We fit out heavy fabrication shops, where dies, beams and machines must move between bays that no crane links.
We need a battery-powered heavy load transfer cart: a low, flat steel platform that runs on the concrete floor without rails. An operator walks beside it with a remote control.

1. It carries 20 t on timber bearers. The load covers at least half the deck's length. Its centre lies within 250 mm of the middle across the deck and 400 mm along it.
2. The deck is flat, at least 7.5 m by 1.8 m and at most 950 mm high. The cart passes a doorway 2.4 m wide.
3. It turns on the spot and travels sideways into a bay.
4. It drives at 12 m/min or more at full load, with 8 kW of traction power. It climbs a 3% ramp and holds there with the power off.
5. It crosses floor joints and plates that stand up to 15 mm proud.
6. The battery is 48 V, like our other trucks. One charge gives 4 hours of driving at full load, and a 230 V, 16 A socket refills it within 12 hours. Ventilation follows EN 62485-3. The battery comes out without a crane.
7. There is a stop button at every corner. The cart also stops by itself for a person in its path.
8. It weighs no more than 9 t, so that our 10 t crane can lift it.
9. It works indoors, in grinding dust and occasional splashes.
10. We need 30 a year, at a build cost of no more than 70,000 euros each.

## Design

**What the brief loads**

1. **Four supports, sized for an off-centre load.** I allow 8 t for the cart, so 28 t rolls. Sideways travel is the worst case, because the casters' trail narrows the supports to 1,060 mm at one end. One support then carries 20/4 × (1 + 280/530) × (1 + 400/2,680) + 8/4 = 10.8 t. The 280 is the brief's 250 plus the 30 mm by which the supports' middle shifts.

2. **Two wheels at each support.** At 350 N per mm of face, a hard polyurethane tread would need just over 300 mm for 10.8 t. One wheel that wide would scrub badly as it swivels. Two 400 × 170 wheels have 160 mm of face each and may carry 5.7 t. They get 5.4 t.

**Turning without steering motors**

3. **Two driven units on one diagonal, two casters on the other.** Four driven and steered units would pull better, but they double the motors and gearing. The cost aim decides against them. A driven unit steers by running its wheels at different speeds, which also saves the steering motor and its gear. Its wheels stand 460 mm apart, so 7.5 kN at each tread gives 3.45 kN·m. Scrub takes about 2.1 kN·m (0.5 × 53 kN × 0.04 m × 2).

4. **80 mm of caster trail.** From a standstill, two casters at 69 kN each need about 0.5 × 69 × 0.04/0.08 = 17 kN apiece to swing round. With rolling drag that is 40 kN of the drives' 60 kN peak. A longer trail would ease this, but the caster already passes the ledge with only about 10 mm to spare.

5. **Each pair levels itself.** A rocker on a 60 mm pin lets the wheels tilt by 3°. That takes up 24 mm across a driven pair and 17 mm across a caster. The pin runs in two bronze bushes at 106 kN/(2 × 50 × 60) = 18 MPa. The fixed 42CrMo4 axle sees 53 kN × 165 mm on its 95 mm diameter at the rocker, or 104 MPa.

**Drive and brakes**

6. **Four 2 kW motors, one per driven wheel.** A 70:1 planetary reducer and a 32-to-62 tooth final drive give 136:1. At 1,500 rpm the wheel turns at 11 rpm, or 13.9 m/min. The ramp with 2% rolling drag needs 28,000 × 9.81 × 0.05 × 0.2/4 = 690 N·m a wheel; 1,500 is available after losses. An idler carries the motor clear of the other wheel, so motor and brake come off with both wheels on.

7. **Spring-applied brakes on the motors.** Four at 16 N·m hold 16 × 135.6 × 4/0.2 = 43 kN at the floor. The ramp pulls with 8.2 kN.

**A frame that leaves room for swinging wheels**

8. **Two I-girders near the middle.** Girders along the sides would stand in the sweep of the motors and close the battery's doorway. Mine are 400 mm deep and 280 mm apart, in S355. With no help from deck or skirts, one girder takes 0.5 + 250/280 = 1.39 times the off-centre load, and half the frame's own 16 kN·m: (196 kN × 0.815 m × 1.39 + 8 kN·m)/1,100 cm³ = 210 MPa. Beside the driven units the bottom flange is cut back from 160 to 120 mm. That lies at the wheel stations, where the moment is low.

9. **Thick seats, machined after welding.** The units bolt under 40 mm plates between the girder and two 15 mm bolsters. All four landings are milled in one plane, because welding pulls them out of level.

10. **A 12 mm deck in six plates**, butt welded and ground flush. Skirts, ledge and rim close the sides.

**Battery and electrics**

11. **24 sealed gel lead-acid cells, 440 Ah.** Lithium would be lighter, but the mass limit doesn't ask for it and the cost aim speaks against it. The tray rolls out sideways on roller tracks behind two doors. Plungers stop it after 200 mm, until a roller stand is under it.

12. **Gas leaves at the highest point.** EN 62485-3 asks for 244 cm² at 6.6 A of gassing current. Twelve notches under the deck give 283 cm², and air enters from below, through over 500 cm² behind the tray. Unpierced or grommeted bulkheads keep gas from the power electrics, which have their own gasketed cabinet with a filter fan.

13. **Cables pass through the swivel.** They run in steel conduits, form a slack loop, and go down a 56 mm bore in the middle of each driven unit. Stops at ±95° protect them.

14. **Two 275° safety scanners on opposite corners.** They are type 3 to IEC 61496-3. Each looks along one end and one side, and its 9 m protective field outreaches the 8.4 m deck. Standing on the ledge, they would send their beams about 370 mm up, over a person lying on the floor; less than 200 mm is needed. So they hang upside down under the ledge's corners, on levelling mounts, with beams about 115 mm up. Every corner has a stop button.

**How it is made, at 30 a year**

- Plates and skirts: laser cut, some bent. This needs no tooling.
- Most flanges, ledges and rims, and the rails: sawn from bar or angle.
- Wheel seats and yoke plates: plasma cut, and machined after welding.
- Wheel cores: sand cast, since 240 a year repay a pattern. The treads are poured round them.
- Gears: hobbed, case hardened and ground at the bore or seat.
- Stop cups: printed in PA12.
- Bought: slewing rings, wheel bearings, motors, reducers, brakes, cells, controllers, scanners and lifting points.

**Assembly and service**

1. Weld the girders, then the cross members, seats, rails and conduits.
2. Add skirts, cabinet, ledge, deck and rim. Machine the seats, then paint.
3. Build each wheel unit on the bench: rocker, axle, drives, wheels, yoke, slewing ring.
4. Bolt the four units up from below with eight M20 screws each.
5. Fit controls, power plate, scanners and cables.
6. Roll in the battery and connect it last. Hang the doors and close the hatches.

Four hatches open on the wheel units. The final drive is greased and inspected from outside its guard.

**Check against the brief**

1. 20 t off centre: to be tested. By calculation a wheel carries 5.4 of 5.7 t and the girder sees 210 MPa, but only while all four supports share the load and no side force shifts it between the wheels of a pair. The frame has no springs, so an uneven floor can use up that small reserve. The frame's twist, and the wheel loads that follow from it, have to be worked out before release, as have the deck and cross members under the bearers. Holding the frame when a load is set down too far out is missed (see the end).
2. Size: met. The deck is 8.4 × 2.0 m (at least 7.5 × 1.8) and 860 mm high (at most 950). With the lifting links standing out, the width is 2.12 m, for a 2.4 m doorway.
3. Turning and sideways travel: the driven units reach ±90°. Swinging the casters at full load needs more than the motors' rated pull, so it is to be tested. For the remote control, a radio receiver and a pendant socket are in the model; the hand unit has still to be chosen.
4. Speed, power and ramp: met by calculation, with 13.9 m/min against 12, 8 kW and brakes at five times the ramp's pull.
5. 15 mm steps: missed at full load when the cart travels sideways over a joint along its whole side; otherwise to be tested at full load. Both supports of one end climbing together would take about 152 × 0.41 + 5.5 = 68 kN against a 60 kN peak. But the casters roll 80 mm behind the driven wheels, and a wheel is up after √(200² − 185²) = 76 mm, so a joint across the whole width, taken squarely, lifts one support at a time. A slant of about 4° brings both supports onto the joint together, but the two wheels of each pair then climb one after the other, so it takes about 57 kN. One support alone, at a joint or on a plate, takes 2 × 53 × 0.41 + 5.5 = 49 kN. Sideways the casters follow by 60 mm, while the driven unit still has 16 mm to go: 106 × 0.41 + 82 × 0.08 + 5.5 = 56 kN. But a slant of 60/5,360, or 0.6°, makes both supports of one side climb together, which takes about (106 + 82) × 0.41 + 5.5 = 83 kN. This miss stays open: the drives need 83 kN of peak pull, and the grip for it, or the buyer has to agree to cross long joints turned by 3° when going sideways, which we have yet to ask. To be tested at a slant too, for the driven wheels' grip and for the load that a step shifts to the other supports.
6. Battery: 48 V met. With 3% drag, to allow for starts and turns, and 65% efficiency the cart draws 8.2 kN × 0.23 m/s/0.65 = 2.9 kW, and 80% of 21 kWh lasts 5.8 hours; to be tested. Charging takes 440 × 0.8 × 1.15/50 = 8 hours plus the final taper; to be tested. Vent area met. Removal without a crane met, with a roller stand.
7. Stops: corner buttons met. Stopping for a person is to be tested. With 0.5 s allowed for response, and 43 kN of braking on 28 t, the cart stops within 0.23 × 0.5 + 0.23²/(2 × 1.5) = 0.13 m. Turning on the spot, a corner moves 1.6 times as far, or 0.21 m. The scanners' fields reach well beyond both. The safety rating of the whole stop function has still to be proven.
8. Mass: 8 t by estimate; to be weighed. Eight lifting points are rated 3.15 t each.
9. Dust and splashes: electrics are gasketed and final drives enclosed; to be tested.
10. Volume: the processes suit 30 a year. Cost: not costed; a priced parts list has to be set against the 70,000 euros before release. Two undriven units, no steering motors, lead-acid cells and cut or sawn steel serve it; the safety scanners add to it.

Weak spots that stay open:
- The gear guards clear the floor by only 28 mm, and a 15 mm plate by 13 mm.
- The scanners hang to 90 mm above the floor, and to about 40 mm at the foot of the ramp. They lie inside the deck's outline but have no guard, and something too low for their beams can strike them. They need a guard that leaves the beams free, which isn't in the model yet.
- The brake levers have no catch. A dead cart is charged where it stands or, once unloaded, lifted, not towed; whether that suits the shops is a question for the buyer.

**To do next.** The model that follows lacks one more change, and it can't be released without it. By estimate, 20 t set down about 0.7 m off the middle line would tip the frame, and care in loading is no safeguard. Props under the deck's long edges must hold it during loading, and load cells in them and at the four units must keep the props locked and the drives off while the load is too far out; their size, room and cost have to be worked out.

design.py (build123d, millimetres) builds the pieces and their assembly, and ends with product, the parts list, where each made piece names the folder of its shop programs. Its other words: bodies: what moves as one, the first standing still; joins: how the copies of a body hold; joints: a tree, each at 0 in the pose drawn; stops: copies that meet at the end of a range; couples: gears, screws, belts and cables; rolls: how it runs on the floor; cables: drawn only; order: each copy with the way it comes from, and how far; show: about six seconds of the product at work; along: threaded on before the wire is fixed; carries: the load of its use; yearly: how many are made in a year; spec: the ratings, loads, sizes and flows of such a product; drives: what moves each axis; tools: tool points with their payload. Part 1 of 5:

FILE: design.py
"""Trackless battery transfer cart, 20 t.

A welded deck on two I-girders rides on four twin-wheel units: two differential drive units on one diagonal, two casters on the other.
X runs across the deck, Y along it and Z up from the floor.
"""

import math
from collections import defaultdict

from build123d import *


# Deck, rim, skirt and ledge
LENGTH, WIDTH, DECK_Z, CORNER_R = 8400, 2000, 860, 50
DECK_T, DECK_PLATES = 12, 6  # butt welded and ground flush; six plates to suit the laser
DECK_PITCH, UNDER_DECK = LENGTH / DECK_PLATES, DECK_Z - DECK_T
RIM_H, OVERHANG = 130, 35
RIM_T, CORNER_LEG = 8, 150  # the rim is too long for the brake and is sawn as an angle
RIM_Z = UNDER_DECK - RIM_H
CLEARANCE, LEDGE_H, LEDGE_W = 230, 25, 40
SKIRT_Z = CLEARANCE + LEDGE_H
SKIRT_H = UNDER_DECK - SKIRT_Z
SKIRT_T, SKIRT_BEND_R = 5, 5
CHAMFER, RETURN = 90, 100
CHAMFER_W = CHAMFER * math.sqrt(2)
INNER_X, INNER_Y = WIDTH / 2 - OVERHANG - SKIRT_T, LENGTH / 2 - OVERHANG - SKIRT_T
CORNER_REACH = OVERHANG + CHAMFER + RETURN
SEAM_Y = DECK_PITCH  # butt welds of skirts and webs
OUTER_SKIRT_L, END_SKIRT_L = LENGTH / 2 - CORNER_REACH - SEAM_Y, WIDTH - 2 * CORNER_REACH
OUTER_SKIRT_Y = SEAM_Y + OUTER_SKIRT_L / 2
SIDE_BAR_L, END_BAR_L = LENGTH / 2 - CORNER_LEG, WIDTH - 2 * CORNER_LEG
RIM_SEAM_Y = 1550  # butt weld of the rim on the panel's side
LEDGE_SEAM_Y = 3000  # one stock length of ledge spans doorways and hatches; its butts lie beyond the wheels, where it carries no tension

# Wheel stations
STATION_Y, WHEEL_D, WHEEL_W, TREAD_T, TREAD_EDGE = 2680, 400, 170, 25, 5
DRIVE_X, CASTER_X = 560, 580  # as far out as lets the units swivel inside the skirt
DRIVE_TRACK, CASTER_TRACK, TRAIL = 460, 330, 80
AXLE_Z = WHEEL_D / 2
TREAD_COMPOUND = "hot-cast polyurethane rubber, ISO 1629 AU, 95 Shore A"

# Hatches
HATCH_W, HATCH_H, HATCH_Z, HATCH_GAP, HATCH_R, HATCH_EDGE = 570, 380, 475, 2, 6, 12
BACKING_T, BACKING_LAP, BACKING_LIP = 6, 15, 22

# Girders and cross members, all
GIRDER_X, GIRDER_H, FLANGE_W, FLANGE_T, WEB_T = 140, 400, 160, 15, 10
GIRDER_Z, WEB_H = UNDER_DECK - GIRDER_H, GIRDER_H - 2 * FLANGE_T
WEB_Z, WEB_X, TOE_X = GIRDER_Z + FLANGE_T, GIRDER_X + WEB_T / 2, GIRDER_X + FLANGE_W / 2 + 2
END_WEB_L, SPAN = INNER_Y - SEAM_Y, INNER_X - WEB_X
SPLICE_Y, SPLICE_BEVEL = 2100, 45  # full-penetration single-bevel butts in the flanges, at a fifth of the peak moment and clear of the seams of webs and deck
END_FLANGE_L, SWEEP_R = INNER_Y - SPLICE_Y, 380  # the bottom flange is scalloped where a drive unit's brakes swing past
SNIPE, SEALED_SNIPE = 20, 8  # the first clears the girder's fillet welds, the second lies on them
BULKHEAD_T, BOLSTER_T, DIAPHRAGM_T, DIAPHRAGM_HOLE = 8, 15, 10, 120
CROSSBEAM_H, CROSSBEAM_W, CROSSBEAM_T, CROSSBEAM_R, CROSSBEAM_COPE = 160, 60, 6, 8, (20, 50)
BATTERY_BAY_Y, CROSSBEAM_Y, WHEEL_BAY = 700, 1750, 820
BOLSTER_YS = [STATION_Y + s * (WHEEL_BAY + BOLSTER_T) / 2 for s in (-1, 1)]
WINDOW_W, WINDOW_H, WINDOW_R, WINDOW_X, WINDOW_Z = 460, 250, 60, 620, 525  # in the bulkheads
SEAT_Z, SEAT_T, SEAT_W, SEAT_WINDOW = 660, 40, 725, 460
LANDING_W, LANDING_L, LANDING_R, LANDING_DEPTH = 486, 790, 25, 4  # milled into each seat after welding, all four in one plane
SEAT_TOOLING = [(x, y) for x in (-268, 268) for y in (-300, 0, 300)]
GUSSET, GUSSET_T, GUSSET_X = 130, 15, 225
CONDUIT_D, CONDUIT_T, CONDUIT_HOLE, CONDUIT_Z, CONDUIT_PAST = 65, 3, 66, 780, 60
CONDUIT_DROP = (CONDUIT_HOLE - CONDUIT_D) / 2  # a conduit lies on the bottom of its holes
POWER_X, SIGNAL_X = 400, 860  # the two conduit lines
SLEEVE_L, SLEEVE_Z, END_SLEEVE_Y = 350, 740, 4040  # cable ways through both girders
MIDDLE_SLEEVES = SUPPLY_SLEEVE_Y, SIGNAL_SLEEVE_Y, MOTOR_SLEEVE_Y = 820, 950, 1080  # all outside the battery bay
RAIL_W, RAIL_H, RAIL_T, RAIL_L, RAIL_X, RAIL_Z = 150, 75, 10, 700, 590, CLEARANCE
RAIL_HOLES, RAIL_GAUGE = (-280, 0, 280), 120

# Battery bay, on the far side. For the gel cells' 6.6 A of gassing current EN 62485-3 asks 0.055 x 24 x 6.6 = 8.7 m3/h, or 244 cm2 in and out.
# Air comes in from below
BAY_W = 2 * BATTERY_BAY_Y - BULKHEAD_T
OUTLETS, OUTLET_W, OUTLET_H, OUTLET_R, OUTLET_PITCH = 12, 60, 40, 10, 110
GROMMETS, GROMMET_HOLE, GROMMET_SQUEEZE = [(917, z) for z in (610, 650)], 25, 0.8  # the two battery cables leave through the far bulkhead

# Doors on the far side, each flush on two hinges and shut by quarter-turn latches, all
DOOR_GAP, DOOR_W, DOOR_H = 3, 691, 455
DOOR_Z, DOORWAY_H = SKIRT_Z + DOOR_GAP + DOOR_H / 2, DOOR_H + 2 * DOOR_GAP
HEADER_H, HEADER_LIP, HEADER_T = 46, 19, 8
VENT_W, VENT_H, VENT_PITCH, VENTS, VENT_DROP = 10, 80, 40, 8, 140  # more air for the battery
HINGE_W, HINGE_H, HINGE_T, HINGE_RISE, HINGE_PITCH, HINGE_SCREWS, DOOR_SWING = 64, 60, 5, 8, 260, (40, 36), 130
LATCH_IN, LATCH_REACH, LATCH_SLOT, LATCH_SLIDE, LATCH_T, LATCH_SCREWS = 48, 45, (26, 62), 19, 4, [(x, 0) for x in (-22, 22)]
DOOR_LATCH, LATCH_GRIP, LATCH_RAMP = Pos(DOOR_W - 75, DOOR_H / 2 - LATCH_IN), SKIRT_T + HEADER_T, (6.5, 2.5)

# Power cabinet, on the far side
CABINET_W, CABINET_H, CABINET_D, CABINET_T, CABINET_R, CABINET_Y, CABINET_Z = 820, 414, 320, 3, 3, 1830, 472
CABINET_DOOR_W, CABINET_DOOR_H, CABINET_LIP, CABINET_FRAME_T = 784, 384, 15, 4
GUTTER = HEADER_T - CABINET_FRAME_T  # the frame stands back from the skirt: room for the door's gasket, and a gutter round it
DOOR_GASKET_T, DOOR_GASKET_W, DOOR_GASKET_IN = 6, 12, 2  # the latches squeeze it by a third
DRAIN_W, DRAIN_PITCH, WEEP_HOLE, WEEP_AT = 30, 340, 6, (0, 280)  # three notches empty the gutter, and a hole lets condensate out
CABINET_LATCHES = [Pos(600, s * (CABINET_DOOR_H / 2 - LATCH_IN)) * Rot(0, 0, turn) for s, turn in ((1, 0), (-1, 180))]
CABINET_GLANDS = {name: (y, depth) for depth, names in ((125, ("near motor 1", "near motor 2", "far motor 1", "far motor 2")), (180, ("minus", "control", "plus", "mains")))
                  for name, y in zip(names, (-25, 30, 85, 140))}
FAN_AT, FAN_DEPTH, FILTER_AT = (-128, 170), 60, (150, 85)  # air goes in low by the glands, and out high through the door
FILTER, FILTER_OPENING, FILTER_R, FILTER_SCREWS, FILTER_T = 145, 125, 8, 132, 6

# Lifting points
LIFT_YS, LIFT_Z, PAD, PAD_T, LIFT_HOLE = (1240, 3630), 633, 65, 4, 25
BOSS, BOSS_L, LIFT_THREAD = 60, 50, 24
EYE_R, EYE_W, EYE_RISE, STUD_L = 19, 26, 16, 46
LINK_W, LINK_L, LINK_D, LINK_R, LINK_TILT, LINK_SWING = 60, 66, 16, 15, 35, (-10, 190)
LONG_CONDUIT_L = LIFT_YS[1] + 2 * CONDUIT_PAST
MAIN_CONDUIT_L = LIFT_YS[1] - LIFT_YS[0] + 2 * CONDUIT_PAST
SHORT_CONDUIT_L = BOLSTER_YS[0] - LIFT_YS[0] + 2 * CONDUIT_PAST
SENSOR_CONDUIT_L = LIFT_YS[1] - BOLSTER_YS[1] + 2 * CONDUIT_PAST

# Corner stops, scanners and lamps
STOP_Z, CUP, CUP_ROOM, CUP_DEPTH, CUP_T, CUP_R, CUP_SCREWS = 580, 88, 66, 18, 3, 5, 76
CUP_OPENING = CUP_ROOM + 2 * CUP_T + 1
BUTTON_HOLE, BUTTON_THREAD, MUSHROOM_D = 22.5, 22, 30
SCANNER, SCANNER_BODY_H, SCANNER_H, SCANNER_PLUG = 112, 95, 140, (44, 12)
SCANNER_FOOT, SCANNER_SCREWS = (146, 36, 6), [(x, y) for x in (-66, 66) for y in (-10, 10)]
SCANNER_OUT, LEAD_HOLE = 12, 12  # the scanner hangs under the ledge's corner, inside the deck's outline; its beams pass below the ledge, about 115 up
LAMP_X, LAMP_Z, LAMP_L, LAMP_W, LAMP_BASE_T, LAMP_SCREWS = 730, 490, 76, 36, 4, 66
LENS_L, LENS_W, LENS_H = 54, 30, 28

# Control panel; places are measured from its middle
PANEL_W, PANEL_H, PANEL_T, PANEL_Y, PANEL_Z = 620, 295, 3, -580, 468
PANEL_OPENING, PANEL_SCREWS = (576, 250), [(x, y) for y in (-137.5, 137.5) for x in (-300, -100, 100, 300)]
PANEL_GASKET_T, PANEL_GAP = 3, 2  # the gasket as cut, and as the screws squeeze it
METER_AT, METER_SIZE, SCREEN_AT, SCREEN_SIZE, BEZEL = (-175, 64), (115, 64), (170, 38), (130, 105), 12
ROW_X, ROW_Y, ROW_PITCH = -235, -40, 65
START_AT, SELECTOR_AT, PANEL_STOP_AT, RESET_AT = [(ROW_X + k * ROW_PITCH, ROW_Y) for k in range(4)]
KEY_AT, BUZZER_AT, LEVER_AT, PENDANT_AT, AERIAL_AT = (-55, 64), (0, -70), (45, -42), (215, -70), (265, -12)
PANEL_ROUNDS = [START_AT, SELECTOR_AT, PANEL_STOP_AT, RESET_AT, KEY_AT, BUZZER_AT, LEVER_AT, PENDANT_AT, AERIAL_AT]
INLET_Y, ISOLATOR_Y, FITTING_Z = 250, 530, 608
EARTH_AT, EARTH_FLANGE, EARTH_LUG_T, EARTH_LUG_L = (150, 680), 2, 1, 24  # stud inside the skirt
BOX_W, BOX_H, BOX_D, BOX_T, BOX_R = 660, 330, 180, 2, 2
DIN_L, DIN_Y, DIN_SCREWS, CLINCH_HOLE = 550, 60, 520, 6.4  # top-hat rail EN 60715, 35 x 7.5
BOARD_W, BOARD_H, BOARD_T, BOARD_AT, BOARD_SCREWS, STANDOFF_H, STANDOFF_HOLE = 150, 80, 1.6, (130, -65), [(x, y) for x in (-70, 0, 70) for y in (-35, 35)], 12, 4.2
BRAKE_TERMINALS, BRAKE_TERMINAL_Y, LAMP_TERMINAL_X = (-32, -14, 14, 32), -33, -50  # on the board
SUPPLY_TERMINAL, INPUT_TERMINAL, FUSE_AT = (-45, 33), (32, 33), (-60, 13)  # on the board
GLAND_YS, GLAND_Z, GLAND_HOLE, GLAND_THREAD = (-115, -40, 60), 80, 32.5, 32
JUNCTION_Y, JUNCTION_Z, JUNCTION, JUNCTION_SCREWS = 3850, 600, (160, 120, 70), (180, 90)

# Unit plate, slewing ring and yoke, all
UNIT_W, UNIT_L, UNIT_T, UNIT_R, PILOT = 480, 780, 30, 30, 3
UNIT_Z = SEAT_Z - UNIT_T
UNIT_BOLTS = [(x, y) for y in (-355, 355) for x in (-200, -70, 70, 200)]
UNIT_DOWELS, UNIT_DOWEL_D = [(-135, -355), (135, 355)], 16
RING_D, RING_BORE, RING_H, RING_STEP, RACE_D, BALL_D = 448, 262, 70, 10, 355, 25  # slewing ring 010.25.355
RING_OUTER_PCD, RING_INNER_PCD, RING_BOLTS, RING_SINK = 412, 298, 20, 17
RING_Z, RING_SEAT_D = UNIT_Z + PILOT - RING_H, 340
YOKE_D, YOKE_T, YOKE_SEAT_D, TOOLING_PCD, TOOLING_HOLE = 470, 30, 356, 430, 6.6
YOKE_Z = RING_Z + PILOT - YOKE_T
TUBE_D, TUBE_BORE, TUBE_SPIGOT, TUBE_L, TUBE_HOLE = 65, 56, 62, 180, 70
SWIVEL, LUG_W, LUG_R, STOP_POST, STOP_POST_R = 95, 80, 300, 60, 275  # the yoke's lug meets a post 5 degrees past the working range
PIN_D, PIN_SPIGOT, PIN_L, PIN_R, SLOT_W, SWITCH_ANGLE = 40, 35, 145, 105, 44, 98  # a limit switch sees the pin from 92.5 degrees
BOND_PLAY = 0.06  # of the seats that take retaining compound
ENCODER_D, ENCODER_H, ENCODER_LIFT, CLAMP_SCREW = 120, 35, 3, (39, 7, 42)  # the encoder rides on the tube, clear of the plate
TETHER_ANGLE, TETHER_R, TETHER_W, TETHER_T, TETHER_SCREWS = 145, 100, 32, 0.5, [(114, y) for y in (-8, 8)]
SWITCH_R, SWITCH_L, SWITCH_W, SWITCH_H, SWITCH_HOLES = 128, 40, 26, 14, (14, 30)
CHEEK_W, CHEEK_T, CHEEK_R, CHEEK_GAP, CHEEK_DROP = 100, 30, 20, 164, 70
STOP_BAR_W, STOP_BAR_H = 30, 80  # the cables leave the yoke between these bars and its plate

# Levelling pivot and rocker, all
PIVOT_Z, PIVOT_D, LEVELLING = 310, 60, 3
PIVOT_PLAY = 0.2  # lets the pin through two cheeks that were welded on a mandrel; pressing a bush takes up half of it
PIVOT_ENDS, KEEPER_DEPTH, GREASE_DEPTH = (-115, 130), 8, 88
KEEPER_W, KEEPER_H, KEEPER_T, KEEPER_SCREWS = 80, 40, 8, [(x, 44) for x in (-26, 26)]
BUSH_D, BUSH_L, BUSH_FLANGE_D, BUSH_FLANGE_T = 72, 44, 90, 6
ROCKER_W, ROCKER_T, ROCKER_BOTTOM, ROCKER_TOP = 130, 150, -70, 170
STOP_BAR_Z = PIVOT_Z + (AXLE_Z + ROCKER_TOP - PIVOT_Z) / math.cos(math.radians(LEVELLING)) + CHEEK_W / 2 * math.tan(math.radians(LEVELLING))
PRESS = 0.09  # interference of the pressed seats
LEAD_IN = 1

# Axle and hub; lengths run outward from the middle of the wheel
AXLE_SEAT_D, AXLE_FLANGE_D, AXLE_FLANGE_T, COLLAR_D = 100, 108, 7, 95  # one axle is pressed through the rocker, up to its flange
AXLE_SINK_D, AXLE_SINK, AXLE_LEAD, CENTRE_DEPTH = AXLE_FLANGE_D + 2, AXLE_FLANGE_T + 1, 6, 8
AXLE_STOP = ROCKER_W / 2 - AXLE_SINK
BEARING_BORE, BEARING_D, BEARING_W, CUP_W = 80, 125, 29, 22  # tapered roller bearing 32016
CONE_SEAT, CUP_SEAT = 79.98, 124.92  # the standing cones slide on and come off with the wheel, the turning cups are pressed in
INNER_BEARING, OUTER_BEARING, AXLE_END, RELIEF_W, RELIEF_D = -81, 60, 79, 5, 77
NUT_D, NUT_H, NUT_PITCH, NUT_SLOT, SEAL_W = 105, 15, 2, (8, 3.5), 12  # lock nut KM 16, M80 x 2; lip seal 95 x 125 x 12
WASHER_D, WASHER_T, WASHER_TABS, TONGUE_W, TONGUE_R = 112, 1.75, 19, 10, 36.5  # tab washer MB 16
KEYWAY_W, KEYWAY_L, KEYWAY_R = 12, 26, 36  # takes the washer's tongue
CORE_D = WHEEL_D - 2 * TREAD_T
HUB_D, HUB_BORE, HUB_FACE, HUB_SPIGOT_D, HUB_END = 200, 115, -88, 140, -97
CORE_RIM_BORE, CORE_WEB, CORE_DRAFT, CORE_FILLET = 314, 40, 2, 12
CAP_D, CAP_T, CAP_SINK = 160, 10, 13.5
CAP_SPIGOT, CAP_ROOM, CAP_PCD, CAP_SCREWS, ORING_GROOVE = 12, 110, 142, 4, (120.2, 4)  # O-ring 119 x 3

# Final drive and geared motor, all
MODULE, GEAR_TEETH, IDLER_TEETH, PINION_TEETH, BACKLASH, PRESSURE_ANGLE, ROOT_R = 5, 62, 21, 32, 0.2, 20, 1.9
GEAR_W, GEAR_BORE, GEAR_RECESS, GEAR_PCD, GEAR_BOLTS, GEAR_DISH = 45, 110, 10, 168, 6, (240, 13)
GEAR_DOWELS, GEAR_DOWEL_D, GEAR_DOWEL_DEPTH, DOWEL_PLAY = 3, 12, 20, 0.03  # between the screws; alone they carry the peak torque at 105 MPa
QUENCH_R = 0.8  # in the gear's inside corners, against cracks
MOTOR_AT = (195, 215)  # from the axle: the idler lifts the motor clear of the other wheel, so that motor and brake come off with both wheels on
IDLER_REACH, PINION_REACH = MODULE * (GEAR_TEETH + IDLER_TEETH) / 2, MODULE * (IDLER_TEETH + PINION_TEETH) / 2
IDLER_ROOT_R = 2.5  # the hob leaves a wider fillet between few teeth
NEEDLE_BORE, NEEDLE_D, NEEDLE_W, IDLER_PLAY = 40, 50, 30, 0.2  # needle bearing NK 40/30, running on the hardened pin
NEEDLE_SEAT = 49.95  # its ring is pressed into the idler, which leaves the needles 0.02 of play
IDLER_SEAT_D, IDLER_FLANGE_D, IDLER_FLANGE_T, IDLER_PCD = 60, 105, 12, 84  # the pin is screwed to the back of the motor plate
SPLINE_TEETH, SPLINE_MODULE, SPLINE_ANGLE, SPLINE_SHIFT, SPLINE_BORE, SHAFT_D, SPLINE_PLAY = 18, 2, 30, 0.45, 36, 40, 0.04  # spline DIN 5480, 40 x 2 x 18, centred on its flanks
PINION_W, PINION_OUT, RETAINER_D, RETAINER_T, RETAINER_SINK, RETAINER_THREAD = 45, 29, 60, 8, 27, 28
SHAFT_END, IDLER_PIN_END = PINION_OUT + PINION_W - RETAINER_T - 1, PINION_OUT + PINION_W - RETAINER_T + IDLER_PLAY
MOTOR_PLATE_T, MOTOR_PLATE_RADII = 25, (110, 70, 95)  # round axle, idler and pinion
PLATE_BOLTS, PLATE_DOWEL, PLATE_DOWEL_D = [(x, y) for x in (-55, 55) for y in (-48, 48)], (52, 75), 12
FRAME, FRAME_PCD, REDUCER_SPIGOT, REDUCER_L, MOTOR_L, MOTOR_D = 142, 165, 130, 135, 150, 140  # 142 servo frame
REDUCER_NOSE = 24  # holds the front tapered roller bearing close under the pinion, whose teeth push with 10.3 kN, and 20.6 kN at the peak
BRAKE_D, BRAKE_L, BRAKE_PCD, FEEDBACK_D, FEEDBACK_L, FEEDBACK_SCREWS = 130, 50, 112, 56, 26, 68
RELEASE_AT, RELEASE_R, RELEASE_L, RELEASE_SWING, BRAKE_CLOCK = -12, 69, 120, 10, 40  # the brake is turned so that its hand release points down and out
MOTOR_PLUG, BRAKE_PLUG, FEEDBACK_PLUG, MOTOR_SOCKET = (85, -80), (77, -30), (42, -14), 44
GUARD_T, BAND_T, GUARD_W, GUARD_RADII = 2, 4, 48, (164, 65, 93)  # round gear, idler and pinion; the guard is a closed case, packed with gear grease
FELT_R, FELT_W, FELT_T = 162, 10, 3.5  # the wheel's rim squeezes it to 3
NIPPLE_AT, SIGHT_AT, SIGHT_HOLE = 30, 80, 25  # grease nipple and plugged sight hole in the guard's outer end, measured from the idler
GUARD_SCREWS = [(-45, 85), (-90, -30), (30, -90), (100, 100)]
REDUCER_RATIO, MOTOR_RPM = 70, 1500
WHEEL_RPM = MOTOR_RPM / REDUCER_RATIO * PINION_TEETH / GEAR_TEETH

# Battery and power electrics, all
CELL_L, CELL_W, CELL_H, CELL_OVERALL, POST_X, POST_D, POST_H, CELL_ROWS, CELL_COLUMNS = 155, 198, 340, 370, 45, 26, 8, 4, 6  # IEC 60254-2, 8 PzV 440
CONTACT_T, CONNECTOR_D, CONNECTOR_H, BOLT_CAP_D, LUG_L = 3, 32, 14, 24, 44
TRACK_L, TRACK_W, TRACK_H = 610, 40, 30
TRAY_T, TRAY_R, TRAY_H = 5, 5, 330
TRAY_L, TRAY_W = CELL_ROWS * CELL_L + 2, CELL_COLUMNS * CELL_W + 2 * (TRAY_R + TRAY_T)
TRACK_Y, TRAY_Z = BAY_W / 2 - RAIL_GAUGE, RAIL_Z + RAIL_T + TRACK_H
EAR_X, EAR_W, EAR_H, EAR_RISE, EAR_HOLE = 230, 130, 84, 50, 32  # a hook passes through each ear and over the cells' lids
RUNNER_W, RUNNER_T, RUNNER_Z, RUNNER_SLOT = 60, 10, 20, 14
GUIDE_T, GUIDE_PLAY, GUIDE_FLARE, GUIDE_Z = 20, 1.5, (150, 22), RAIL_Z + RAIL_H  # the guides centre the tray and hold its runners down
GUIDE_W = (BAY_W - TRAY_W) / 2 - GUIDE_PLAY
PLUNGER_AT, PLUNGER_PIN, PLUNGER_STROKE, TRAY_TRAVEL = (45 - TRAY_L / 2, 644), 12, 15, 200  # the tray stops with its middle 51 behind the last roller
TRAY_SCREW_Y, TRAY_SCREW_Z, TRAY_TAB = 664, GUIDE_Z + GUIDE_T / 2 - TRAY_Z, (78, 50)
HANDLE_L, HANDLE_D, HANDLE_REACH, HANDLE_FOOT, HANDLE_Z = 200, 16, 52, 7, 200
PLUG_AT, PLUG_SIZE, MAIN_FUSE_AT, MAIN_FUSE_SIZE, FRONT_UNIT_T = (-510, 190), (70, 184), (-360, 210), (45, 130), 35  # on the tray's front, behind the doors
PLUG_SCREWS, MAIN_FUSE_SCREWS = [(0, -70), (0, -25)], [(s * 14, s * 50) for s in (-1, 1)]
SINK_W, SINK_H, SINK_T, SINK_SCREWS = 744, 346, 10, [(x, y) for x in (-360, 0, 360) for y in (-162, 162)]
FOOT_T, FOOT_EDGE, SOCKET_Y = 8, 10, 45
POWER_UNITS = {  # size, and places on the heat-sink plate
    "Motor controller": ((200, 140, 55), [(40, -80), (40, 80)]),
    "Charger": ((280, 190, 100), [(-215, -55)]),
    "Converter": ((160, 100, 50), [(-148, 105)]),
    "Contactor": ((130, 70, 90), [(235, 112)]),
    "Precharge unit": ((130, 40, 45), [(235, 52)]),
    "Fuse block": ((160, 60, 45), [(245, -65)]),
    "Output fuses": ((130, 34, 45), [(-300, 62)]),
    "Mains breaker": ((130, 60, 90), [(-300, 115)]),
    "Negative bar": ((220, 50, 45), [(255, -128)]),
}

# Metric coarse threads: pitch, and clearance hole to ISO 273
PITCH = {3: 0.5, 4: 0.7, 5: 0.8, 6: 1, 8: 1.25, 10: 1.5, 12: 1.75, 16: 2, 20: 2.5, 24: 3}
CLEAR = {3: 3.4, 4: 4.5, 5: 5.5, 6: 6.6, 8: 9, 10: 11, 12: 13.5, 16: 17.5, 20: 22}
COUNTERBORE = {8: (15, 9), 10: (18, 11), 12: (20, 13), 16: (26, RING_SINK)}
THREAD_DEPTH = {4: 10, 5: 12, 6: 12, 8: 16, 10: 28, 12: 22}  # of blind holes

LOW = (Align.CENTER, Align.CENTER, Align.MIN)
HIGH = (Align.CENTER, Align.CENTER, Align.MAX)


def polar(r, angle):
    return r * math.cos(math.radians(angle)), r * math.sin(math.radians(angle))


def circle_of(count, pcd, start=0):
    return [polar(pcd / 2, start + 360 * k / count) for k in range(count)]


def corners_of(w, h, at=(0, 0)):
    return [(at[0] + sx * w / 2, at[1] + sy * h / 2) for sx, sy in ((-1, -1), (1, -1), (1, 1), (-1, 1))]


def at_height(points, z):
    return [(x, y, z) for x, y in points]


def half_section(*points):
    """The (radius, height) outline of a turned piece."""
    with BuildSketch(Plane.XZ) as section:
        Polygon(*points, align=None)
    return section.sketch


def drill_depth(d, depth=None):
    """The full-diameter depth of the tap drill under a blind thread."""
    return (depth or THREAD_DEPTH[d]) + 3 * PITCH[d]


def blind_thread(d, depth=None):
    """A blind tapped hole with its deeper tap drill hole, along -Z of each current location."""
    core = (d - PITCH[d]) / 2
    Cylinder(d / 2, depth or THREAD_DEPTH[d], align=HIGH, mode=Mode.SUBTRACT)
    Cylinder(core, drill_depth(d, depth), align=HIGH, mode=Mode.SUBTRACT)


def cover_screws(w, h, across):
    return [((k / (across - 1) - 0.5) * (w - 2 * HATCH_EDGE), s * (h / 2 - HATCH_EDGE)) for s in (-1, 1) for k in range(across)]


def bezel_screws(size, at=(0, 0)):
    return corners_of(size[0] - BEZEL, size[1] - BEZEL, at)


def foot_screws(size, at=(0, 0)):
    w, h = size[0] - 2 * FOOT_EDGE, size[1] - 2 * FOOT_EDGE
    return corners_of(w, h, at) if size[1] > 100 else [(at[0] + s * w / 2, at[1]) for s in (-1, 1)]


def hinge_screws(line, hand, height=0):
    """The holes on one side of a door's hinge line."""
    return [(line + hand * HINGE_SCREWS[0] / 2, height + s * HINGE_PITCH / 2 + k * HINGE_SCREWS[1] / 2) for s in (-1, 1) for k in (-1, 1)]


def latch_screws(*latches):
    return [tuple((latch * Pos(spot)).position)[:2] for latch in latches for spot in LATCH_SCREWS]


def bearing_to(a, b):
    return math.degrees(math.atan2(b[1] - a[1], b[0] - a[0]))


def apex_angle(side, other, opposite):
    return math.degrees(math.acos((side ** 2 + other ** 2 - opposite ** 2) / (2 * side * other)))


def meshing_turn(line, mate_turn, mate_teeth, teeth):
    """How far a gear is turned to mesh with a mate, from which it lies in the direction of line."""
    return (line + 180 - (0.5 - (line - mate_turn) * mate_teeth / 360) * 360 / teeth) % (360 / teeth)


IDLER_LINE = bearing_to((0, 0), MOTOR_AT) - apex_angle(IDLER_REACH, math.hypot(*MOTOR_AT), PINION_REACH)
IDLER_AT = polar(IDLER_REACH, IDLER_LINE)
IDLER_TURN = meshing_turn(IDLER_LINE, 0, GEAR_TEETH, IDLER_TEETH)
PINION_TURN = meshing_turn(bearing_to(IDLER_AT, MOTOR_AT), IDLER_TURN, IDLER_TEETH, PINION_TEETH)
GEAR_CENTRES = [(0, 0), IDLER_AT, MOTOR_AT]
HATCH_SCREWS, LEAF_HINGE_HOLES = cover_screws(HATCH_W, HATCH_H, 3), hinge_screws(-DOOR_GAP / 2, 1)
DOOR_LINE, CABINET_LINE = (BAY_W - DOOR_GAP) / 2, -CABINET_Y - (CABINET_DOOR_W + DOOR_GAP) / 2
DOOR_SKIRT_HOLES = [hole for s in (-1, 1) for hole in hinge_screws(s * DOOR_LINE, s, DOOR_Z - SKIRT_Z)]
CABINET_SKIRT_HOLES = hinge_screws(OUTER_SKIRT_Y + CABINET_LINE, -1, CABINET_Z - SKIRT_Z)
FILTER_HOLES = corners_of(FILTER_SCREWS, FILTER_SCREWS)
PANEL_AT = (PANEL_Y, PANEL_Z - SKIRT_Z)
PANEL_HOLES = [(PANEL_AT[0] + x, PANEL_AT[1] + y) for x, y in PANEL_SCREWS]
LAMP_HOLES = [(sx * LAMP_X, LAMP_Z - SKIRT_Z + sz * LAMP_SCREWS / 2) for sx in (-1, 1) for sz in (-1, 1)]
CUP_HOLES = corners_of(CUP_SCREWS, CUP_SCREWS, (0, STOP_Z - SKIRT_Z))
JUNCTION_HOLES = corners_of(*JUNCTION_SCREWS, (JUNCTION_Y - SEAM_Y, JUNCTION_Z - WEB_Z))
OUTER_RING_HOLES, INNER_RING_HOLES = [circle_of(RING_BOLTS, pcd, 180 / RING_BOLTS) for pcd in (RING_OUTER_PCD, RING_INNER_PCD)]
TOOLING_HOLES = circle_of(4, TOOLING_PCD, 45)
FRONT_TAPS = [(at[0] + x, at[1] + y) for at, spots in ((PLUG_AT, PLUG_SCREWS), (MAIN_FUSE_AT, MAIN_FUSE_SCREWS)) for x, y in spots]
HANDLE_HOLES = [(s * HANDLE_L / 2, HANDLE_Z) for s in (-1, 1)]
ENCODER_HOLES = [tuple(Vector(spot).rotate(Axis.Z, TETHER_ANGLE))[:2] for spot in TETHER_SCREWS]
SWITCH_SCREWS = [polar(SWITCH_R + r, s * SWITCH_ANGLE) for s in (-1, 1) for r in SWITCH_HOLES]
FRAME_HOLES = circle_of(4, FRAME_PCD, 45)
REDUCER_HOLES, IDLER_FLANGE_HOLES = [(MOTOR_AT[0] + x, MOTOR_AT[1] + y) for x, y in FRAME_HOLES], circle_of(4, IDLER_PCD, 45)
IDLER_HOLES = [(IDLER_AT[0] + x, IDLER_AT[1] + y) for x, y in IDLER_FLANGE_HOLES]
GEAR_HOLES, GEAR_DOWEL_HOLES, CAP_HOLES = circle_of(GEAR_BOLTS, GEAR_PCD), circle_of(GEAR_DOWELS, GEAR_PCD, 180 / GEAR_BOLTS), circle_of(CAP_SCREWS, CAP_PCD, 45)
BRAKE_HOLES, BRAKE_TAPS = circle_of(3, BRAKE_PCD, 30), circle_of(3, BRAKE_PCD, 30 + BRAKE_CLOCK)
SINK_HOLES = [hole for size, spots in POWER_UNITS.values() for spot in spots for hole in foot_screws(size, spot)]
BOARD_HOLES, DIN_HOLES = [(BOARD_AT[0] + x, BOARD_AT[1] + y) for x, y in BOARD_SCREWS], [(s * DIN_SCREWS / 2, DIN_Y) for s in (-1, 1)]
PANEL_TAPS = bezel_screws(METER_SIZE, METER_AT) + bezel_screws(SCREEN_SIZE, SCREEN_AT)


# ---------------------------------------------------------------- deck, rim, skirt and ledge

def make_deck_plate():
    with BuildPart() as plate:
        with BuildSketch():
            Rectangle(WIDTH, DECK_PITCH)
        extrude(amount=DECK_T)
    return plate.part


def make_deck_end_plate():
    with BuildPart() as plate:
        with BuildSketch() as outline:
            Rectangle(WIDTH, DECK_PITCH)
            fillet(outline.vertices().group_by(Axis.Y)[0], CORNER_R)
        extrude(amount=DECK_T)
    return plate.part


def angle_bar(w, h, t, length):
    """Angle section along X, its heel on the axis."""
    with BuildPart() as bar:
        with BuildSketch(Plane.YZ):
            Rectangle(w, t, align=Align.MIN)
            Rectangle(t, h, align=Align.MIN)
        extrude(amount=length / 2, both=True)
    return bar.part


def flat_bar(w, h, length):
    with BuildPart() as bar:
        with BuildSketch(Plane.YZ):
            Rectangle(w, h)
        extrude(amount=length / 2, both=True)
    return bar.part


def make_side_rim():
    return angle_bar(OVERHANG, RIM_H, RIM_T, SIDE_BAR_L + RIM_SEAM_Y)


def make_rim_extension():
    return angle_bar(OVERHANG, RIM_H, RIM_T, SIDE_BAR_L - RIM_SEAM_Y)


def make_short_side_rim():  # on both sides of the battery bay
    return angle_bar(OVERHANG, RIM_H, RIM_T, SIDE_BAR_L - BATTERY_BAY_Y)


def gas_outlets(top):
    """Notches in an upper edge, which the deck closes."""
    with BuildSketch() as notches, Locations((0, top)), GridLocations(OUTLET_PITCH, 0, OUTLETS, 1):
        RectangleRounded(OUTLET_W, 2 * OUTLET_H, OUTLET_R)
    return notches.sketch


def make_vent_rim():
    with BuildPart() as strip:
        with BuildSketch():
            Rectangle(2 * BATTERY_BAY_Y, RIM_H, align=(Align.CENTER, Align.MIN))
        extrude(amount=RIM_T)
        extrude(gas_outlets(RIM_H), RIM_T, mode=Mode.SUBTRACT)
    return strip.part


def make_end_rim():
    return angle_bar(OVERHANG, RIM_H, RIM_T, END_BAR_L)


def make_rim_corner():
    with BuildPart() as strip:
        with BuildSketch():
            RectangleRounded(3 * CORNER_LEG, 3 * CORNER_LEG, CORNER_R, align=Align.MIN)
            with Locations((RIM_T, RIM_T)):
                RectangleRounded(3 * CORNER_LEG, 3 * CORNER_LEG, CORNER_R - RIM_T, align=Align.MIN, mode=Mode.SUBTRACT)
            Rectangle(CORNER_LEG, CORNER_LEG, align=Align.MIN, mode=Mode.INTERSECT)
        extrude(amount=RIM_H)
    return strip.part


def corner_infill(outer, inner, cut, t):
    """A plate that is round outside and follows the chamfer inside."""
    with BuildPart() as plate:
        with BuildSketch() as outline:
            Polygon((outer, outer), (CORNER_LEG, outer), (CORNER_LEG, inner), (inner + cut, inner), (inner, inner + cut), (inner, CORNER_LEG), (outer, CORNER_LEG), align=None)
            fillet(outline.vertices().sort_by_distance((0, 0, 0))[0], CORNER_R - outer)
        extrude(amount=t)
    return plate.part


def make_rim_soffit():  # closes the rim's corner from below
    return corner_infill(RIM_T, OVERHANG, CHAMFER, RIM_T)


def make_ledge_corner():  # all four are tapped alike, though only two carry a scanner
    with BuildPart() as infill:
        add(corner_infill(0, LEDGE_W, CHAMFER, LEDGE_H))
        with Locations(*[Pos(0, 0, -CLEARANCE) * SCANNER_SEAT * Pos(x, y) for x, y in SCANNER_SCREWS]):
            blind_thread(6)
    return infill.part


def make_side_ledge():  # the bottom chord of its side, and the sill of the doorways
    return flat_bar(LEDGE_W, LEDGE_H, 2 * LEDGE_SEAM_Y)


def make_ledge_extension():
    return flat_bar(LEDGE_W, LEDGE_H, SIDE_BAR_L - LEDGE_SEAM_Y)


def make_end_ledge():
    return flat_bar(LEDGE_W, LEDGE_H, END_BAR_L)


def skirt_sheet(length, lifts=()):
    """A skirt's outline, standing on the X axis, with the holes of its lifting points."""
    with BuildSketch() as outline:
        Rectangle(length, SKIRT_H, align=(Align.CENTER, Align.MIN))
        for x in lifts:
            with Locations((x, LIFT_Z - SKIRT_Z)):
                Circle(LIFT_HOLE / 2, mode=Mode.SUBTRACT)
    return outline.sketch


def make_hatch_skirt():
    with BuildPart() as skirt:
        extrude(skirt_sheet(OUTER_SKIRT_L, [OUTER_SKIRT_Y - LIFT_YS[1]]), SKIRT_T)
        with BuildSketch(), Locations((OUTER_SKIRT_Y - STATION_Y, HATCH_Z - SKIRT_Z)):
            RectangleRounded(HATCH_W + 2 * HATCH_GAP, HATCH_H + 2 * HATCH_GAP, HATCH_R + HATCH_GAP)
        extrude(amount=SKIRT_T, mode=Mode.SUBTRACT)
    return skirt.part


def make_cabinet_skirt():
    with BuildPart() as skirt:
        add(make_hatch_skirt())
        with BuildSketch(), Locations((OUTER_SKIRT_Y - CABINET_Y, CABINET_Z - SKIRT_Z)):
            RectangleRounded(CABINET_DOOR_W + 2 * DOOR_GAP, CABINET_DOOR_H + 2 * DOOR_GAP, HATCH_R + DOOR_GAP)
        extrude(amount=SKIRT_T, mode=Mode.SUBTRACT)
        with Locations(*CABINET_SKIRT_HOLES):
            Hole(6 / 2)
    return skirt.part


def make_panel_skirt():
    with BuildPart() as skirt:
        extrude(skirt_sheet(2 * SEAM_Y, [-LIFT_YS[0], LIFT_YS[0]]), SKIRT_T)
        with BuildSketch(), Locations(PANEL_AT):
            RectangleRounded(*PANEL_OPENING, HATCH_R)
        extrude(amount=SKIRT_T, mode=Mode.SUBTRACT)
        with Locations(*PANEL_HOLES):
            Hole(5 / 2)
        with Locations(*[(y, FITTING_Z - SKIRT_Z) for y in (INLET_Y, ISOLATOR_Y)]):
            Hole(BUTTON_HOLE / 2)
    return skirt.part


def make_door_skirt():  # the doorway is open down to the ledge
    with BuildPart() as skirt:
        extrude(skirt_sheet(2 * SEAM_Y, [-LIFT_YS[0], LIFT_YS[0]]), SKIRT_T)
        with BuildSketch():
            RectangleRounded(BAY_W, 2 * DOORWAY_H, HATCH_R + DOOR_GAP)
            add(gas_outlets(SKIRT_H))
        extrude(amount=SKIRT_T, mode=Mode.SUBTRACT)
        with Locations(*DOOR_SKIRT_HOLES):
            Hole(6 / 2)
    return skirt.part


def make_end_skirt():
    with BuildPart() as skirt:
        extrude(skirt_sheet(END_SKIRT_L), SKIRT_T)
        with Locations(*[(s * LAMP_X, LAMP_Z - SKIRT_Z) for s in (-1, 1)]):
            Hole(LEAD_HOLE / 2)
        with Locations(*LAMP_HOLES):
            Hole(3 / 2)
    return skirt.part


def make_corner_plate():
    """The chamfer face lies in XY, outside up; a return on each side meets the skirts."""
    run, drop = polar(RETURN, 45)
    half, mitre, lap = CHAMFER_W / 2, SKIRT_T * math.tan(math.radians(22.5)), SKIRT_T / math.sqrt(2)
    outside = [(half + run, SKIRT_T - drop), (half, SKIRT_T), (-half, SKIRT_T), (-half - run, SKIRT_T - drop)]
    inside = [(-half - run + lap, SKIRT_T - drop - lap), (mitre - half, 0), (half - mitre, 0), (half + run - lap, SKIRT_T - drop - lap)]
    with BuildPart() as plate:
        with BuildSketch(Plane.XZ) as section:
            Polygon(*outside, *inside, align=None)
            fillet(section.vertices().group_by(Axis.Y)[-2], SKIRT_BEND_R)
            fillet(section.vertices().group_by(Axis.Y)[-1], SKIRT_BEND_R + SKIRT_T)
        extrude(amount=SKIRT_H, dir=(0, 1, 0))
        with BuildSketch(), Locations((0, STOP_Z - SKIRT_Z)):
            RectangleRounded(CUP_OPENING, CUP_OPENING, CUP_R + CUP_T)
        extrude(amount=SKIRT_T, mode=Mode.SUBTRACT)
        with Locations(*CUP_HOLES):
            Hole(4 / 2)
    return plate.part


def make_hatch():
    with BuildPart() as hatch:
        with BuildSketch():
            RectangleRounded(HATCH_W, HATCH_H, HATCH_R)
        extrude(amount=SKIRT_T)
        with Locations(*HATCH_SCREWS):
            Hole(CLEAR[6] / 2)
    return hatch.part


def door_leaf(w, h, *latches):
    """Its hinged edge lies on the Y axis; each slot lets a latch in with its cam on."""
    with BuildPart() as leaf:
        with BuildSketch():
            RectangleRounded(w, h, HATCH_R, align=(Align.MIN, Align.CENTER))
            with Locations(*[latch * Pos(0, -2) for latch in latches]):
                SlotOverall(LATCH_SLOT[1], LATCH_SLOT[0], rotation=90, mode=Mode.SUBTRACT)
        extrude(amount=SKIRT_T)
        for d, spots in ((6, LEAF_HINGE_HOLES), (5, latch_screws(*latches))):
            with Locations(*spots):
                Hole(d / 2)
    return leaf.part


def make_battery_door():  # one leaf of two; the other is the same plate turned over
    with BuildPart() as door:
        add(door_leaf(DOOR_W, DOOR_H, DOOR_LATCH))
        with BuildSketch(), Locations((DOOR_W / 2, -VENT_DROP)), GridLocations(VENT_PITCH, 0, VENTS, 1):
            SlotOverall(VENT_H, VENT_W, rotation=90)
        extrude(amount=SKIRT_T, mode=Mode.SUBTRACT)
    return door.part


def filter_cutout():
    with BuildSketch() as cutout:
        RectangleRounded(FILTER_OPENING, FILTER_OPENING, FILTER_R)
        with Locations(*FILTER_HOLES):
            Circle(4 / 2)
    return cutout.sketch


def make_cabinet_door():
    with BuildPart() as door:
        add(door_leaf(CABINET_DOOR_W, CABINET_DOOR_H, *CABINET_LATCHES))
        extrude(Pos(FILTER_AT) * filter_cutout(), SKIRT_T, mode=Mode.SUBTRACT)
    return door.part


def make_door_gasket():  # one closed ring of EPDM foam, stuck on the back of the cabinet's door
    w, h = CABINET_DOOR_W - 2 * DOOR_GASKET_IN, CABINET_DOOR_H - 2 * DOOR_GASKET_IN
    with BuildPart() as gasket:
        with BuildSketch():
            RectangleRounded(w, h, HATCH_R - DOOR_GASKET_IN)
            RectangleRounded(w - 2 * DOOR_GASKET_W, h - 2 * DOOR_GASKET_W, HATCH_R / 2, mode=Mode.SUBTRACT)
        extrude(amount=DOOR_GASKET_T)
    return gasket.part


def make_hatch_frame():  # welded behind the opening, so that the hatch lies flush
    lip = BACKING_LIP - HATCH_GAP
    with BuildPart() as frame:
        with BuildSketch():
            RectangleRounded(HATCH_W + 2 * BACKING_LAP, HATCH_H + 2 * BACKING_LAP, HATCH_R)
            RectangleRounded(HATCH_W - 2 * lip, HATCH_H - 2 * lip, HATCH_R / 2, mode=Mode.SUBTRACT)
        extrude(amount=BACKING_T)
        with Locations(*HATCH_SCREWS):
            Hole(6 / 2)
    return frame.part


def make_cabinet_frame():  # seal welded into the cabinet's mouth; the door's gasket lies on it
    with BuildPart() as frame:
        with BuildSketch():
            Rectangle(CABINET_W - 2 * CABINET_T, CABINET_H)
            RectangleRounded(CABINET_DOOR_W - 2 * CABINET_LIP, CABINET_DOOR_H - 2 * CABINET_LIP, HATCH_R / 2, mode=Mode.SUBTRACT)
        extrude(amount=CABINET_FRAME_T)
    return frame.part


def make_door_frame():  # a header only: both leaves shut against it, and their latches go behind it
    with BuildPart() as header:
        with BuildSketch():
            Rectangle(BAY_W - 2 * DOOR_GAP, HEADER_H, align=(Align.CENTER, Align.MIN))
        extrude(amount=HEADER_T)
    return header.part


def make_lifting_pad():
    with BuildPart() as pad:
        with BuildSketch():
            RectangleRounded(PAD, PAD, 2)
        extrude(amount=PAD_T)
        Hole(LIFT_HOLE / 2)
    return pad.part


# ---------------------------------------------------------------- beam grid

def make_girder_flange():
    """Runs through mid-span in one piece. Both ends are bevelled; each butt is welded from the bevel's side, gouged and sealed at the root, and ground flush."""
    run = FLANGE_T * math.tan(math.radians(SPLICE_BEVEL))
    with BuildPart() as flange:
        with BuildSketch(Plane.XZ):
            Polygon((-SPLICE_Y, -FLANGE_T / 2), (SPLICE_Y, -FLANGE_T / 2), (SPLICE_Y - run, FLANGE_T / 2), (run - SPLICE_Y, FLANGE_T / 2), align=None)
        extrude(amount=FLANGE_W / 2, both=True)
    return flange.part


def make_end_flange():
    return flat_bar(FLANGE_W, FLANGE_T, END_FLANGE_L)


def make_scalloped_flange():
    """The bottom flange beside a drive unit; its spliced end lies toward -X."""
    with BuildPart() as flange:
        with BuildSketch():
            Rectangle(END_FLANGE_L, FLANGE_W)
            with Locations((STATION_Y - SPLICE_Y - END_FLANGE_L / 2, DRIVE_X - GIRDER_X)):
                Circle(SWEEP_R, mode=Mode.SUBTRACT)
        extrude(amount=FLANGE_T / 2, both=True)
    return flange.part


def make_middle_web():
    with BuildPart() as web:
        with BuildSketch():
            Rectangle(2 * SEAM_Y, WEB_H, align=(Align.CENTER, Align.MIN))
        extrude(amount=WEB_T)
        with Locations(*[(y, SLEEVE_Z - WEB_Z) for y in MIDDLE_SLEEVES]):
            Hole(CONDUIT_HOLE / 2)
    return web.part


def make_end_web():
    with BuildPart() as web:
        with BuildSketch():
            Rectangle(END_WEB_L, WEB_H, align=Align.MIN)
        extrude(amount=WEB_T)
        with Locations((END_SLEEVE_Y - SEAM_Y, SLEEVE_Z - WEB_Z)):
            Hole(CONDUIT_HOLE / 2)
        with Locations(*JUNCTION_HOLES):
            Hole(6 / 2)
    return web.part

def make_diaphragm():
    with BuildPart() as plate:
        with BuildSketch() as outline:
            Rectangle(2 * GIRDER_X - WEB_T, WEB_H)
            chamfer(outline.vertices(), SNIPE)
        extrude(amount=DIAPHRAGM_T)
        Hole(DIAPHRAGM_HOLE / 2)
    return plate.part


def under_deck_outline(*lower):
    """A cross member from the girder's web to the skirt, measured from where the web's plane meets the deck: coped round the top flange, with both conduit holes."""
    toe = TOE_X - WEB_X
    with BuildSketch() as outline:
        Polygon((SPAN, 0), (toe, 0), (toe, -FLANGE_T), (SNIPE, -FLANGE_T), (0, -FLANGE_T - SNIPE), *lower, align=None)
        with Locations(*[(x - WEB_X, CONDUIT_Z - UNDER_DECK) for x in (POWER_X, SIGNAL_X)]):
            Circle(CONDUIT_HOLE / 2, mode=Mode.SUBTRACT)
    return outline.sketch


def make_bolster():
    foot = WEB_Z - UNDER_DECK
    with BuildPart() as plate:
        extrude(under_deck_outline((0, foot + SNIPE), (SNIPE, foot), (SPAN, foot)), BOLSTER_T)
    return plate.part


def make_bulkhead():
    foot, toe = WEB_Z - UNDER_DECK, TOE_X - WEB_X
    with BuildPart() as plate:
        extrude(under_deck_outline((0, foot + SNIPE), (SNIPE, foot), (toe, foot), (toe, -SKIRT_H), (SPAN, -SKIRT_H)), BULKHEAD_T)
        with BuildSketch():
            with Locations((WINDOW_X - WEB_X, WINDOW_Z - UNDER_DECK)):
                RectangleRounded(WINDOW_W, WINDOW_H, WINDOW_R)
            with Locations((SPAN, LIFT_Z - UNDER_DECK)):
                Rectangle(2 * BOSS_L, BOSS)
        extrude(amount=BULKHEAD_T, mode=Mode.SUBTRACT)
    return plate.part


def make_battery_bulkhead():
    """Seal welded all round its upper half, so that no gas passes to the other bays."""
    foot, toe, snipe = WEB_Z - UNDER_DECK, (FLANGE_W - WEB_T) / 2, SEALED_SNIPE
    with BuildPart() as plate:
        with BuildSketch():
            Polygon((SPAN, 0), (toe, 0), (toe, -FLANGE_T), (snipe, -FLANGE_T), (0, -FLANGE_T - snipe), (0, foot + snipe), (snipe, foot), (toe, foot), (toe, -SKIRT_H), (SPAN, -SKIRT_H), align=None)
        extrude(amount=BULKHEAD_T)
    return plate.part


def make_cable_bulkhead():
    with BuildPart() as plate:
        add(make_battery_bulkhead())
        with Locations(*[(x - WEB_X, z - UNDER_DECK) for x, z in GROMMETS]):
            Hole(GROMMET_HOLE / 2)
    return plate.part


def crossbeam_web(depth):
    short, rise = CROSSBEAM_COPE
    return under_deck_outline((0, -depth), (SPAN - short, -depth), (SPAN - short, rise - CROSSBEAM_H), (SPAN, rise + short - CROSSBEAM_H))


def make_crossbeam():
    outer = CROSSBEAM_R + CROSSBEAM_T
    with BuildPart() as beam:
        extrude(crossbeam_web(CROSSBEAM_H - outer), CROSSBEAM_T)
        with BuildSketch(Plane.YZ):
            with Locations((outer - CROSSBEAM_H, outer)):
                Circle(outer)
                Circle(CROSSBEAM_R, mode=Mode.SUBTRACT)
                Rectangle(outer, outer, align=Align.MAX, mode=Mode.INTERSECT)
            with Locations((-CROSSBEAM_H, outer)):
                Rectangle(CROSSBEAM_T, CROSSBEAM_W - outer, align=Align.MIN)
        extrude(amount=SPAN - CROSSBEAM_COPE[0])
    return beam.part


def wheel_seat(station_x):
    with BuildPart() as seat:
        with BuildSketch(), Locations((WEB_X - station_x, 0)):
            Rectangle(SEAT_W, WHEEL_BAY, align=(Align.MIN, Align.CENTER))
        extrude(amount=SEAT_T)
        with BuildSketch():
            RectangleRounded(LANDING_W, LANDING_L, LANDING_R)
        extrude(amount=LANDING_DEPTH, mode=Mode.SUBTRACT)
        Hole(SEAT_WINDOW / 2)
        with Locations(*UNIT_BOLTS):
            Hole(20 / 2)
        with Locations(*UNIT_DOWELS):
            Hole((UNIT_DOWEL_D + 0.25) / 2)
        with Locations(*SEAT_TOOLING):
            Hole(TOOLING_HOLE / 2)
    return seat.part


def make_drive_seat():
    return wheel_seat(DRIVE_X)


def make_caster_seat():
    return wheel_seat(CASTER_X)


def make_seat_gusset():
    with BuildPart() as gusset:
        with BuildSketch():
            Polygon((SNIPE, 0), (GUSSET, 0), (GUSSET, SNIPE), (SNIPE, GUSSET), (0, GUSSET), (0, SNIPE), align=None)
        extrude(amount=GUSSET_T)
    return gusset.part


def make_lifting_boss():
    with BuildPart() as boss:
        Box(BOSS, BOSS, BOSS_L, align=HIGH)
        Hole(LIFT_THREAD / 2)
    return boss.part


def make_rail():
    with BuildPart() as rail:
        add(angle_bar(RAIL_W, RAIL_H, RAIL_T, RAIL_L))
        with Locations(*[(x, RAIL_GAUGE) for x in RAIL_HOLES]):
            Hole(8 / 2)
    return rail.part


def make_tray_guide():
    """Its straight edge, on the X axis, is welded to the bulkhead; its mouth is flared toward the doors."""
    half, (run, flare) = TRAY_L / 2, GUIDE_FLARE
    with BuildPart() as guide:
        with BuildSketch():
            Polygon((-half, 0), (-half, flare - GUIDE_W), (run - half, -GUIDE_W), (half, -GUIDE_W), (half, 0), align=None)
        extrude(amount=GUIDE_T)
        with Locations((PLUNGER_AT[0], PLUNGER_AT[1] - BAY_W / 2)):
            Hole(20 / 2)
        with Locations(Location((-half, TRAY_SCREW_Y - BAY_W / 2, GUIDE_T / 2), (0, -90, 0))):
            blind_thread(10)
    return guide.part


def conduit(length):
    with BuildPart() as tube:
        with BuildSketch():
            Circle(CONDUIT_D / 2)
            Circle(CONDUIT_D / 2 - CONDUIT_T, mode=Mode.SUBTRACT)
        extrude(amount=length)
    return tube.part


def make_long_conduit():
    return conduit(LONG_CONDUIT_L)


def make_main_conduit():
    return conduit(MAIN_CONDUIT_L)


def make_short_conduit():
    return conduit(SHORT_CONDUIT_L)


def make_sensor_conduit():
    return conduit(SENSOR_CONDUIT_L)


def make_girder_sleeve():
    return conduit(SLEEVE_L)


# ---------------------------------------------------------------- swivel, yoke and rocker

def make_unit_plate():
    with BuildPart() as plate:
        with BuildSketch():
            RectangleRounded(UNIT_W, UNIT_L, UNIT_R)
            Circle(TUBE_HOLE / 2, mode=Mode.SUBTRACT)
            SlotArc(Edge.make_circle(PIN_R, start_angle=-SWITCH_ANGLE, end_angle=SWITCH_ANGLE), SLOT_W, mode=Mode.SUBTRACT)
        extrude(amount=UNIT_T)
        with BuildSketch():
            Circle(RING_D / 2 + 0.1)
            Circle(RING_SEAT_D / 2, mode=Mode.SUBTRACT)
        extrude(amount=PILOT, mode=Mode.SUBTRACT)
        with Locations(*OUTER_RING_HOLES):
            Hole(CLEAR[16] / 2)
        with Locations(*UNIT_BOLTS):
            Hole(CLEAR[20] / 2)
        with Locations(*UNIT_DOWELS):
            Hole(UNIT_DOWEL_D / 2)
        with Locations(*at_height(ENCODER_HOLES + SWITCH_SCREWS, UNIT_T)):
            blind_thread(5)
    return plate.part


def make_stop_post():
    return flat_bar(STOP_POST, STOP_POST, UNIT_Z - YOKE_Z)


def yoke_outline(driven):
    """A disc; that of a drive unit has the lug of the swivel's stop."""
    with BuildSketch() as outline:
        Circle(YOKE_D / 2)
        if driven:
            RectangleRounded(LUG_R, LUG_W, 5, align=(Align.MIN, Align.CENTER))
    return outline.sketch


def yoke_plate(driven):
    with BuildPart() as plate:
        extrude(yoke_outline(driven), YOKE_T)
        with BuildSketch(Plane.XY.offset(YOKE_T)):
            Circle(YOKE_SEAT_D / 2)
            Circle(RING_BORE / 2 - 0.1, mode=Mode.SUBTRACT)
        extrude(amount=-PILOT, mode=Mode.SUBTRACT)
        with Locations(*INNER_RING_HOLES):
            Hole(16 / 2)
        with Locations(*TOOLING_HOLES):
            Hole(TOOLING_HOLE / 2)
        if driven:
            Hole(TUBE_SPIGOT / 2)
            with Locations((PIN_R, 0)):
                Hole(PIN_SPIGOT / 2)
    return plate.part


def make_drive_yoke_plate():
    return yoke_plate(driven=True)


def make_caster_yoke_plate():
    return yoke_plate(driven=False)


def make_yoke_cheek():
    with BuildPart() as cheek:
        with BuildSketch() as outline, Locations((0, -CHEEK_DROP)):
            Rectangle(CHEEK_W, YOKE_Z - PIVOT_Z + CHEEK_DROP, align=(Align.CENTER, Align.MIN))
            fillet(outline.vertices().group_by(Axis.Y)[0], CHEEK_R)
        extrude(amount=CHEEK_T)
        Hole(PIVOT_D / 2)
        chamfer(cheek.edges(Select.LAST).filter_by(GeomType.CIRCLE), LEAD_IN)
        with Locations(*[(x, -y) for x, y in KEEPER_SCREWS]):  # the keeper lies under the pin
            Hole(10 / 2)
    return cheek.part


def make_stop_bar():
    return flat_bar(STOP_BAR_W, STOP_BAR_H, CHEEK_GAP)


def make_cable_tube():
    bore, spigot, outer = TUBE_BORE / 2, (TUBE_SPIGOT - BOND_PLAY) / 2, TUBE_D / 2 - 0.02
    with BuildPart() as tube:
        revolve(half_section((bore + LEAD_IN, 0), (spigot - LEAD_IN, 0), (spigot, LEAD_IN), (spigot, YOKE_T), (outer, YOKE_T), (outer, TUBE_L - LEAD_IN), (outer - LEAD_IN, TUBE_L),
                             (bore + LEAD_IN, TUBE_L), (bore, TUBE_L - LEAD_IN), (bore, LEAD_IN)), Axis.Z)
    return tube.part


def make_switch_pin():
    with BuildPart() as pin:
        Cylinder((PIN_SPIGOT - BOND_PLAY) / 2, YOKE_T - 1, align=HIGH)
        Cylinder(PIN_D / 2, PIN_L - YOKE_T, align=LOW)
        rims = pin.edges().filter_by(GeomType.CIRCLE).group_by(Axis.Z)
        chamfer(rims[0] + rims[-1], LEAD_IN)
    return pin.part


def make_pivot_pin():
    start, end = PIVOT_ENDS
    with BuildPart() as pin:
        with BuildSketch(Plane.XY.offset(start)):
            Circle((PIVOT_D - PIVOT_PLAY) / 2)
        extrude(amount=end - start)
        chamfer(pin.edges().filter_by(GeomType.CIRCLE), 2 * LEAD_IN)
        with Locations((0, PIVOT_D / 2 - KEEPER_DEPTH, CHEEK_GAP / 2 + CHEEK_T - 0.25)):
            Box(PIVOT_D, PIVOT_D, KEEPER_T + 0.5, align=(Align.CENTER, Align.MIN, Align.MIN), mode=Mode.SUBTRACT)
        with Locations((0, 0, start)):  # grease way, tapped M10 x 1
            Hole(9 / 2, GREASE_DEPTH)
            Hole(10 / 2, 10)
        with Locations(Plane.YZ * Pos(0, start + GREASE_DEPTH - 3)):
            Cylinder(4 / 2, PIVOT_D, align=LOW, mode=Mode.SUBTRACT)
    return pin.part


def make_keeper_plate():
    with BuildPart() as plate:
        with BuildSketch(), Locations((0, PIVOT_D / 2 - KEEPER_DEPTH + 0.2)):
            RectangleRounded(KEEPER_W, KEEPER_H, 4, align=(Align.CENTER, Align.MIN))
        extrude(amount=KEEPER_T)
        with Locations(*KEEPER_SCREWS):
            Hole(CLEAR[10] / 2)
    return plate.part
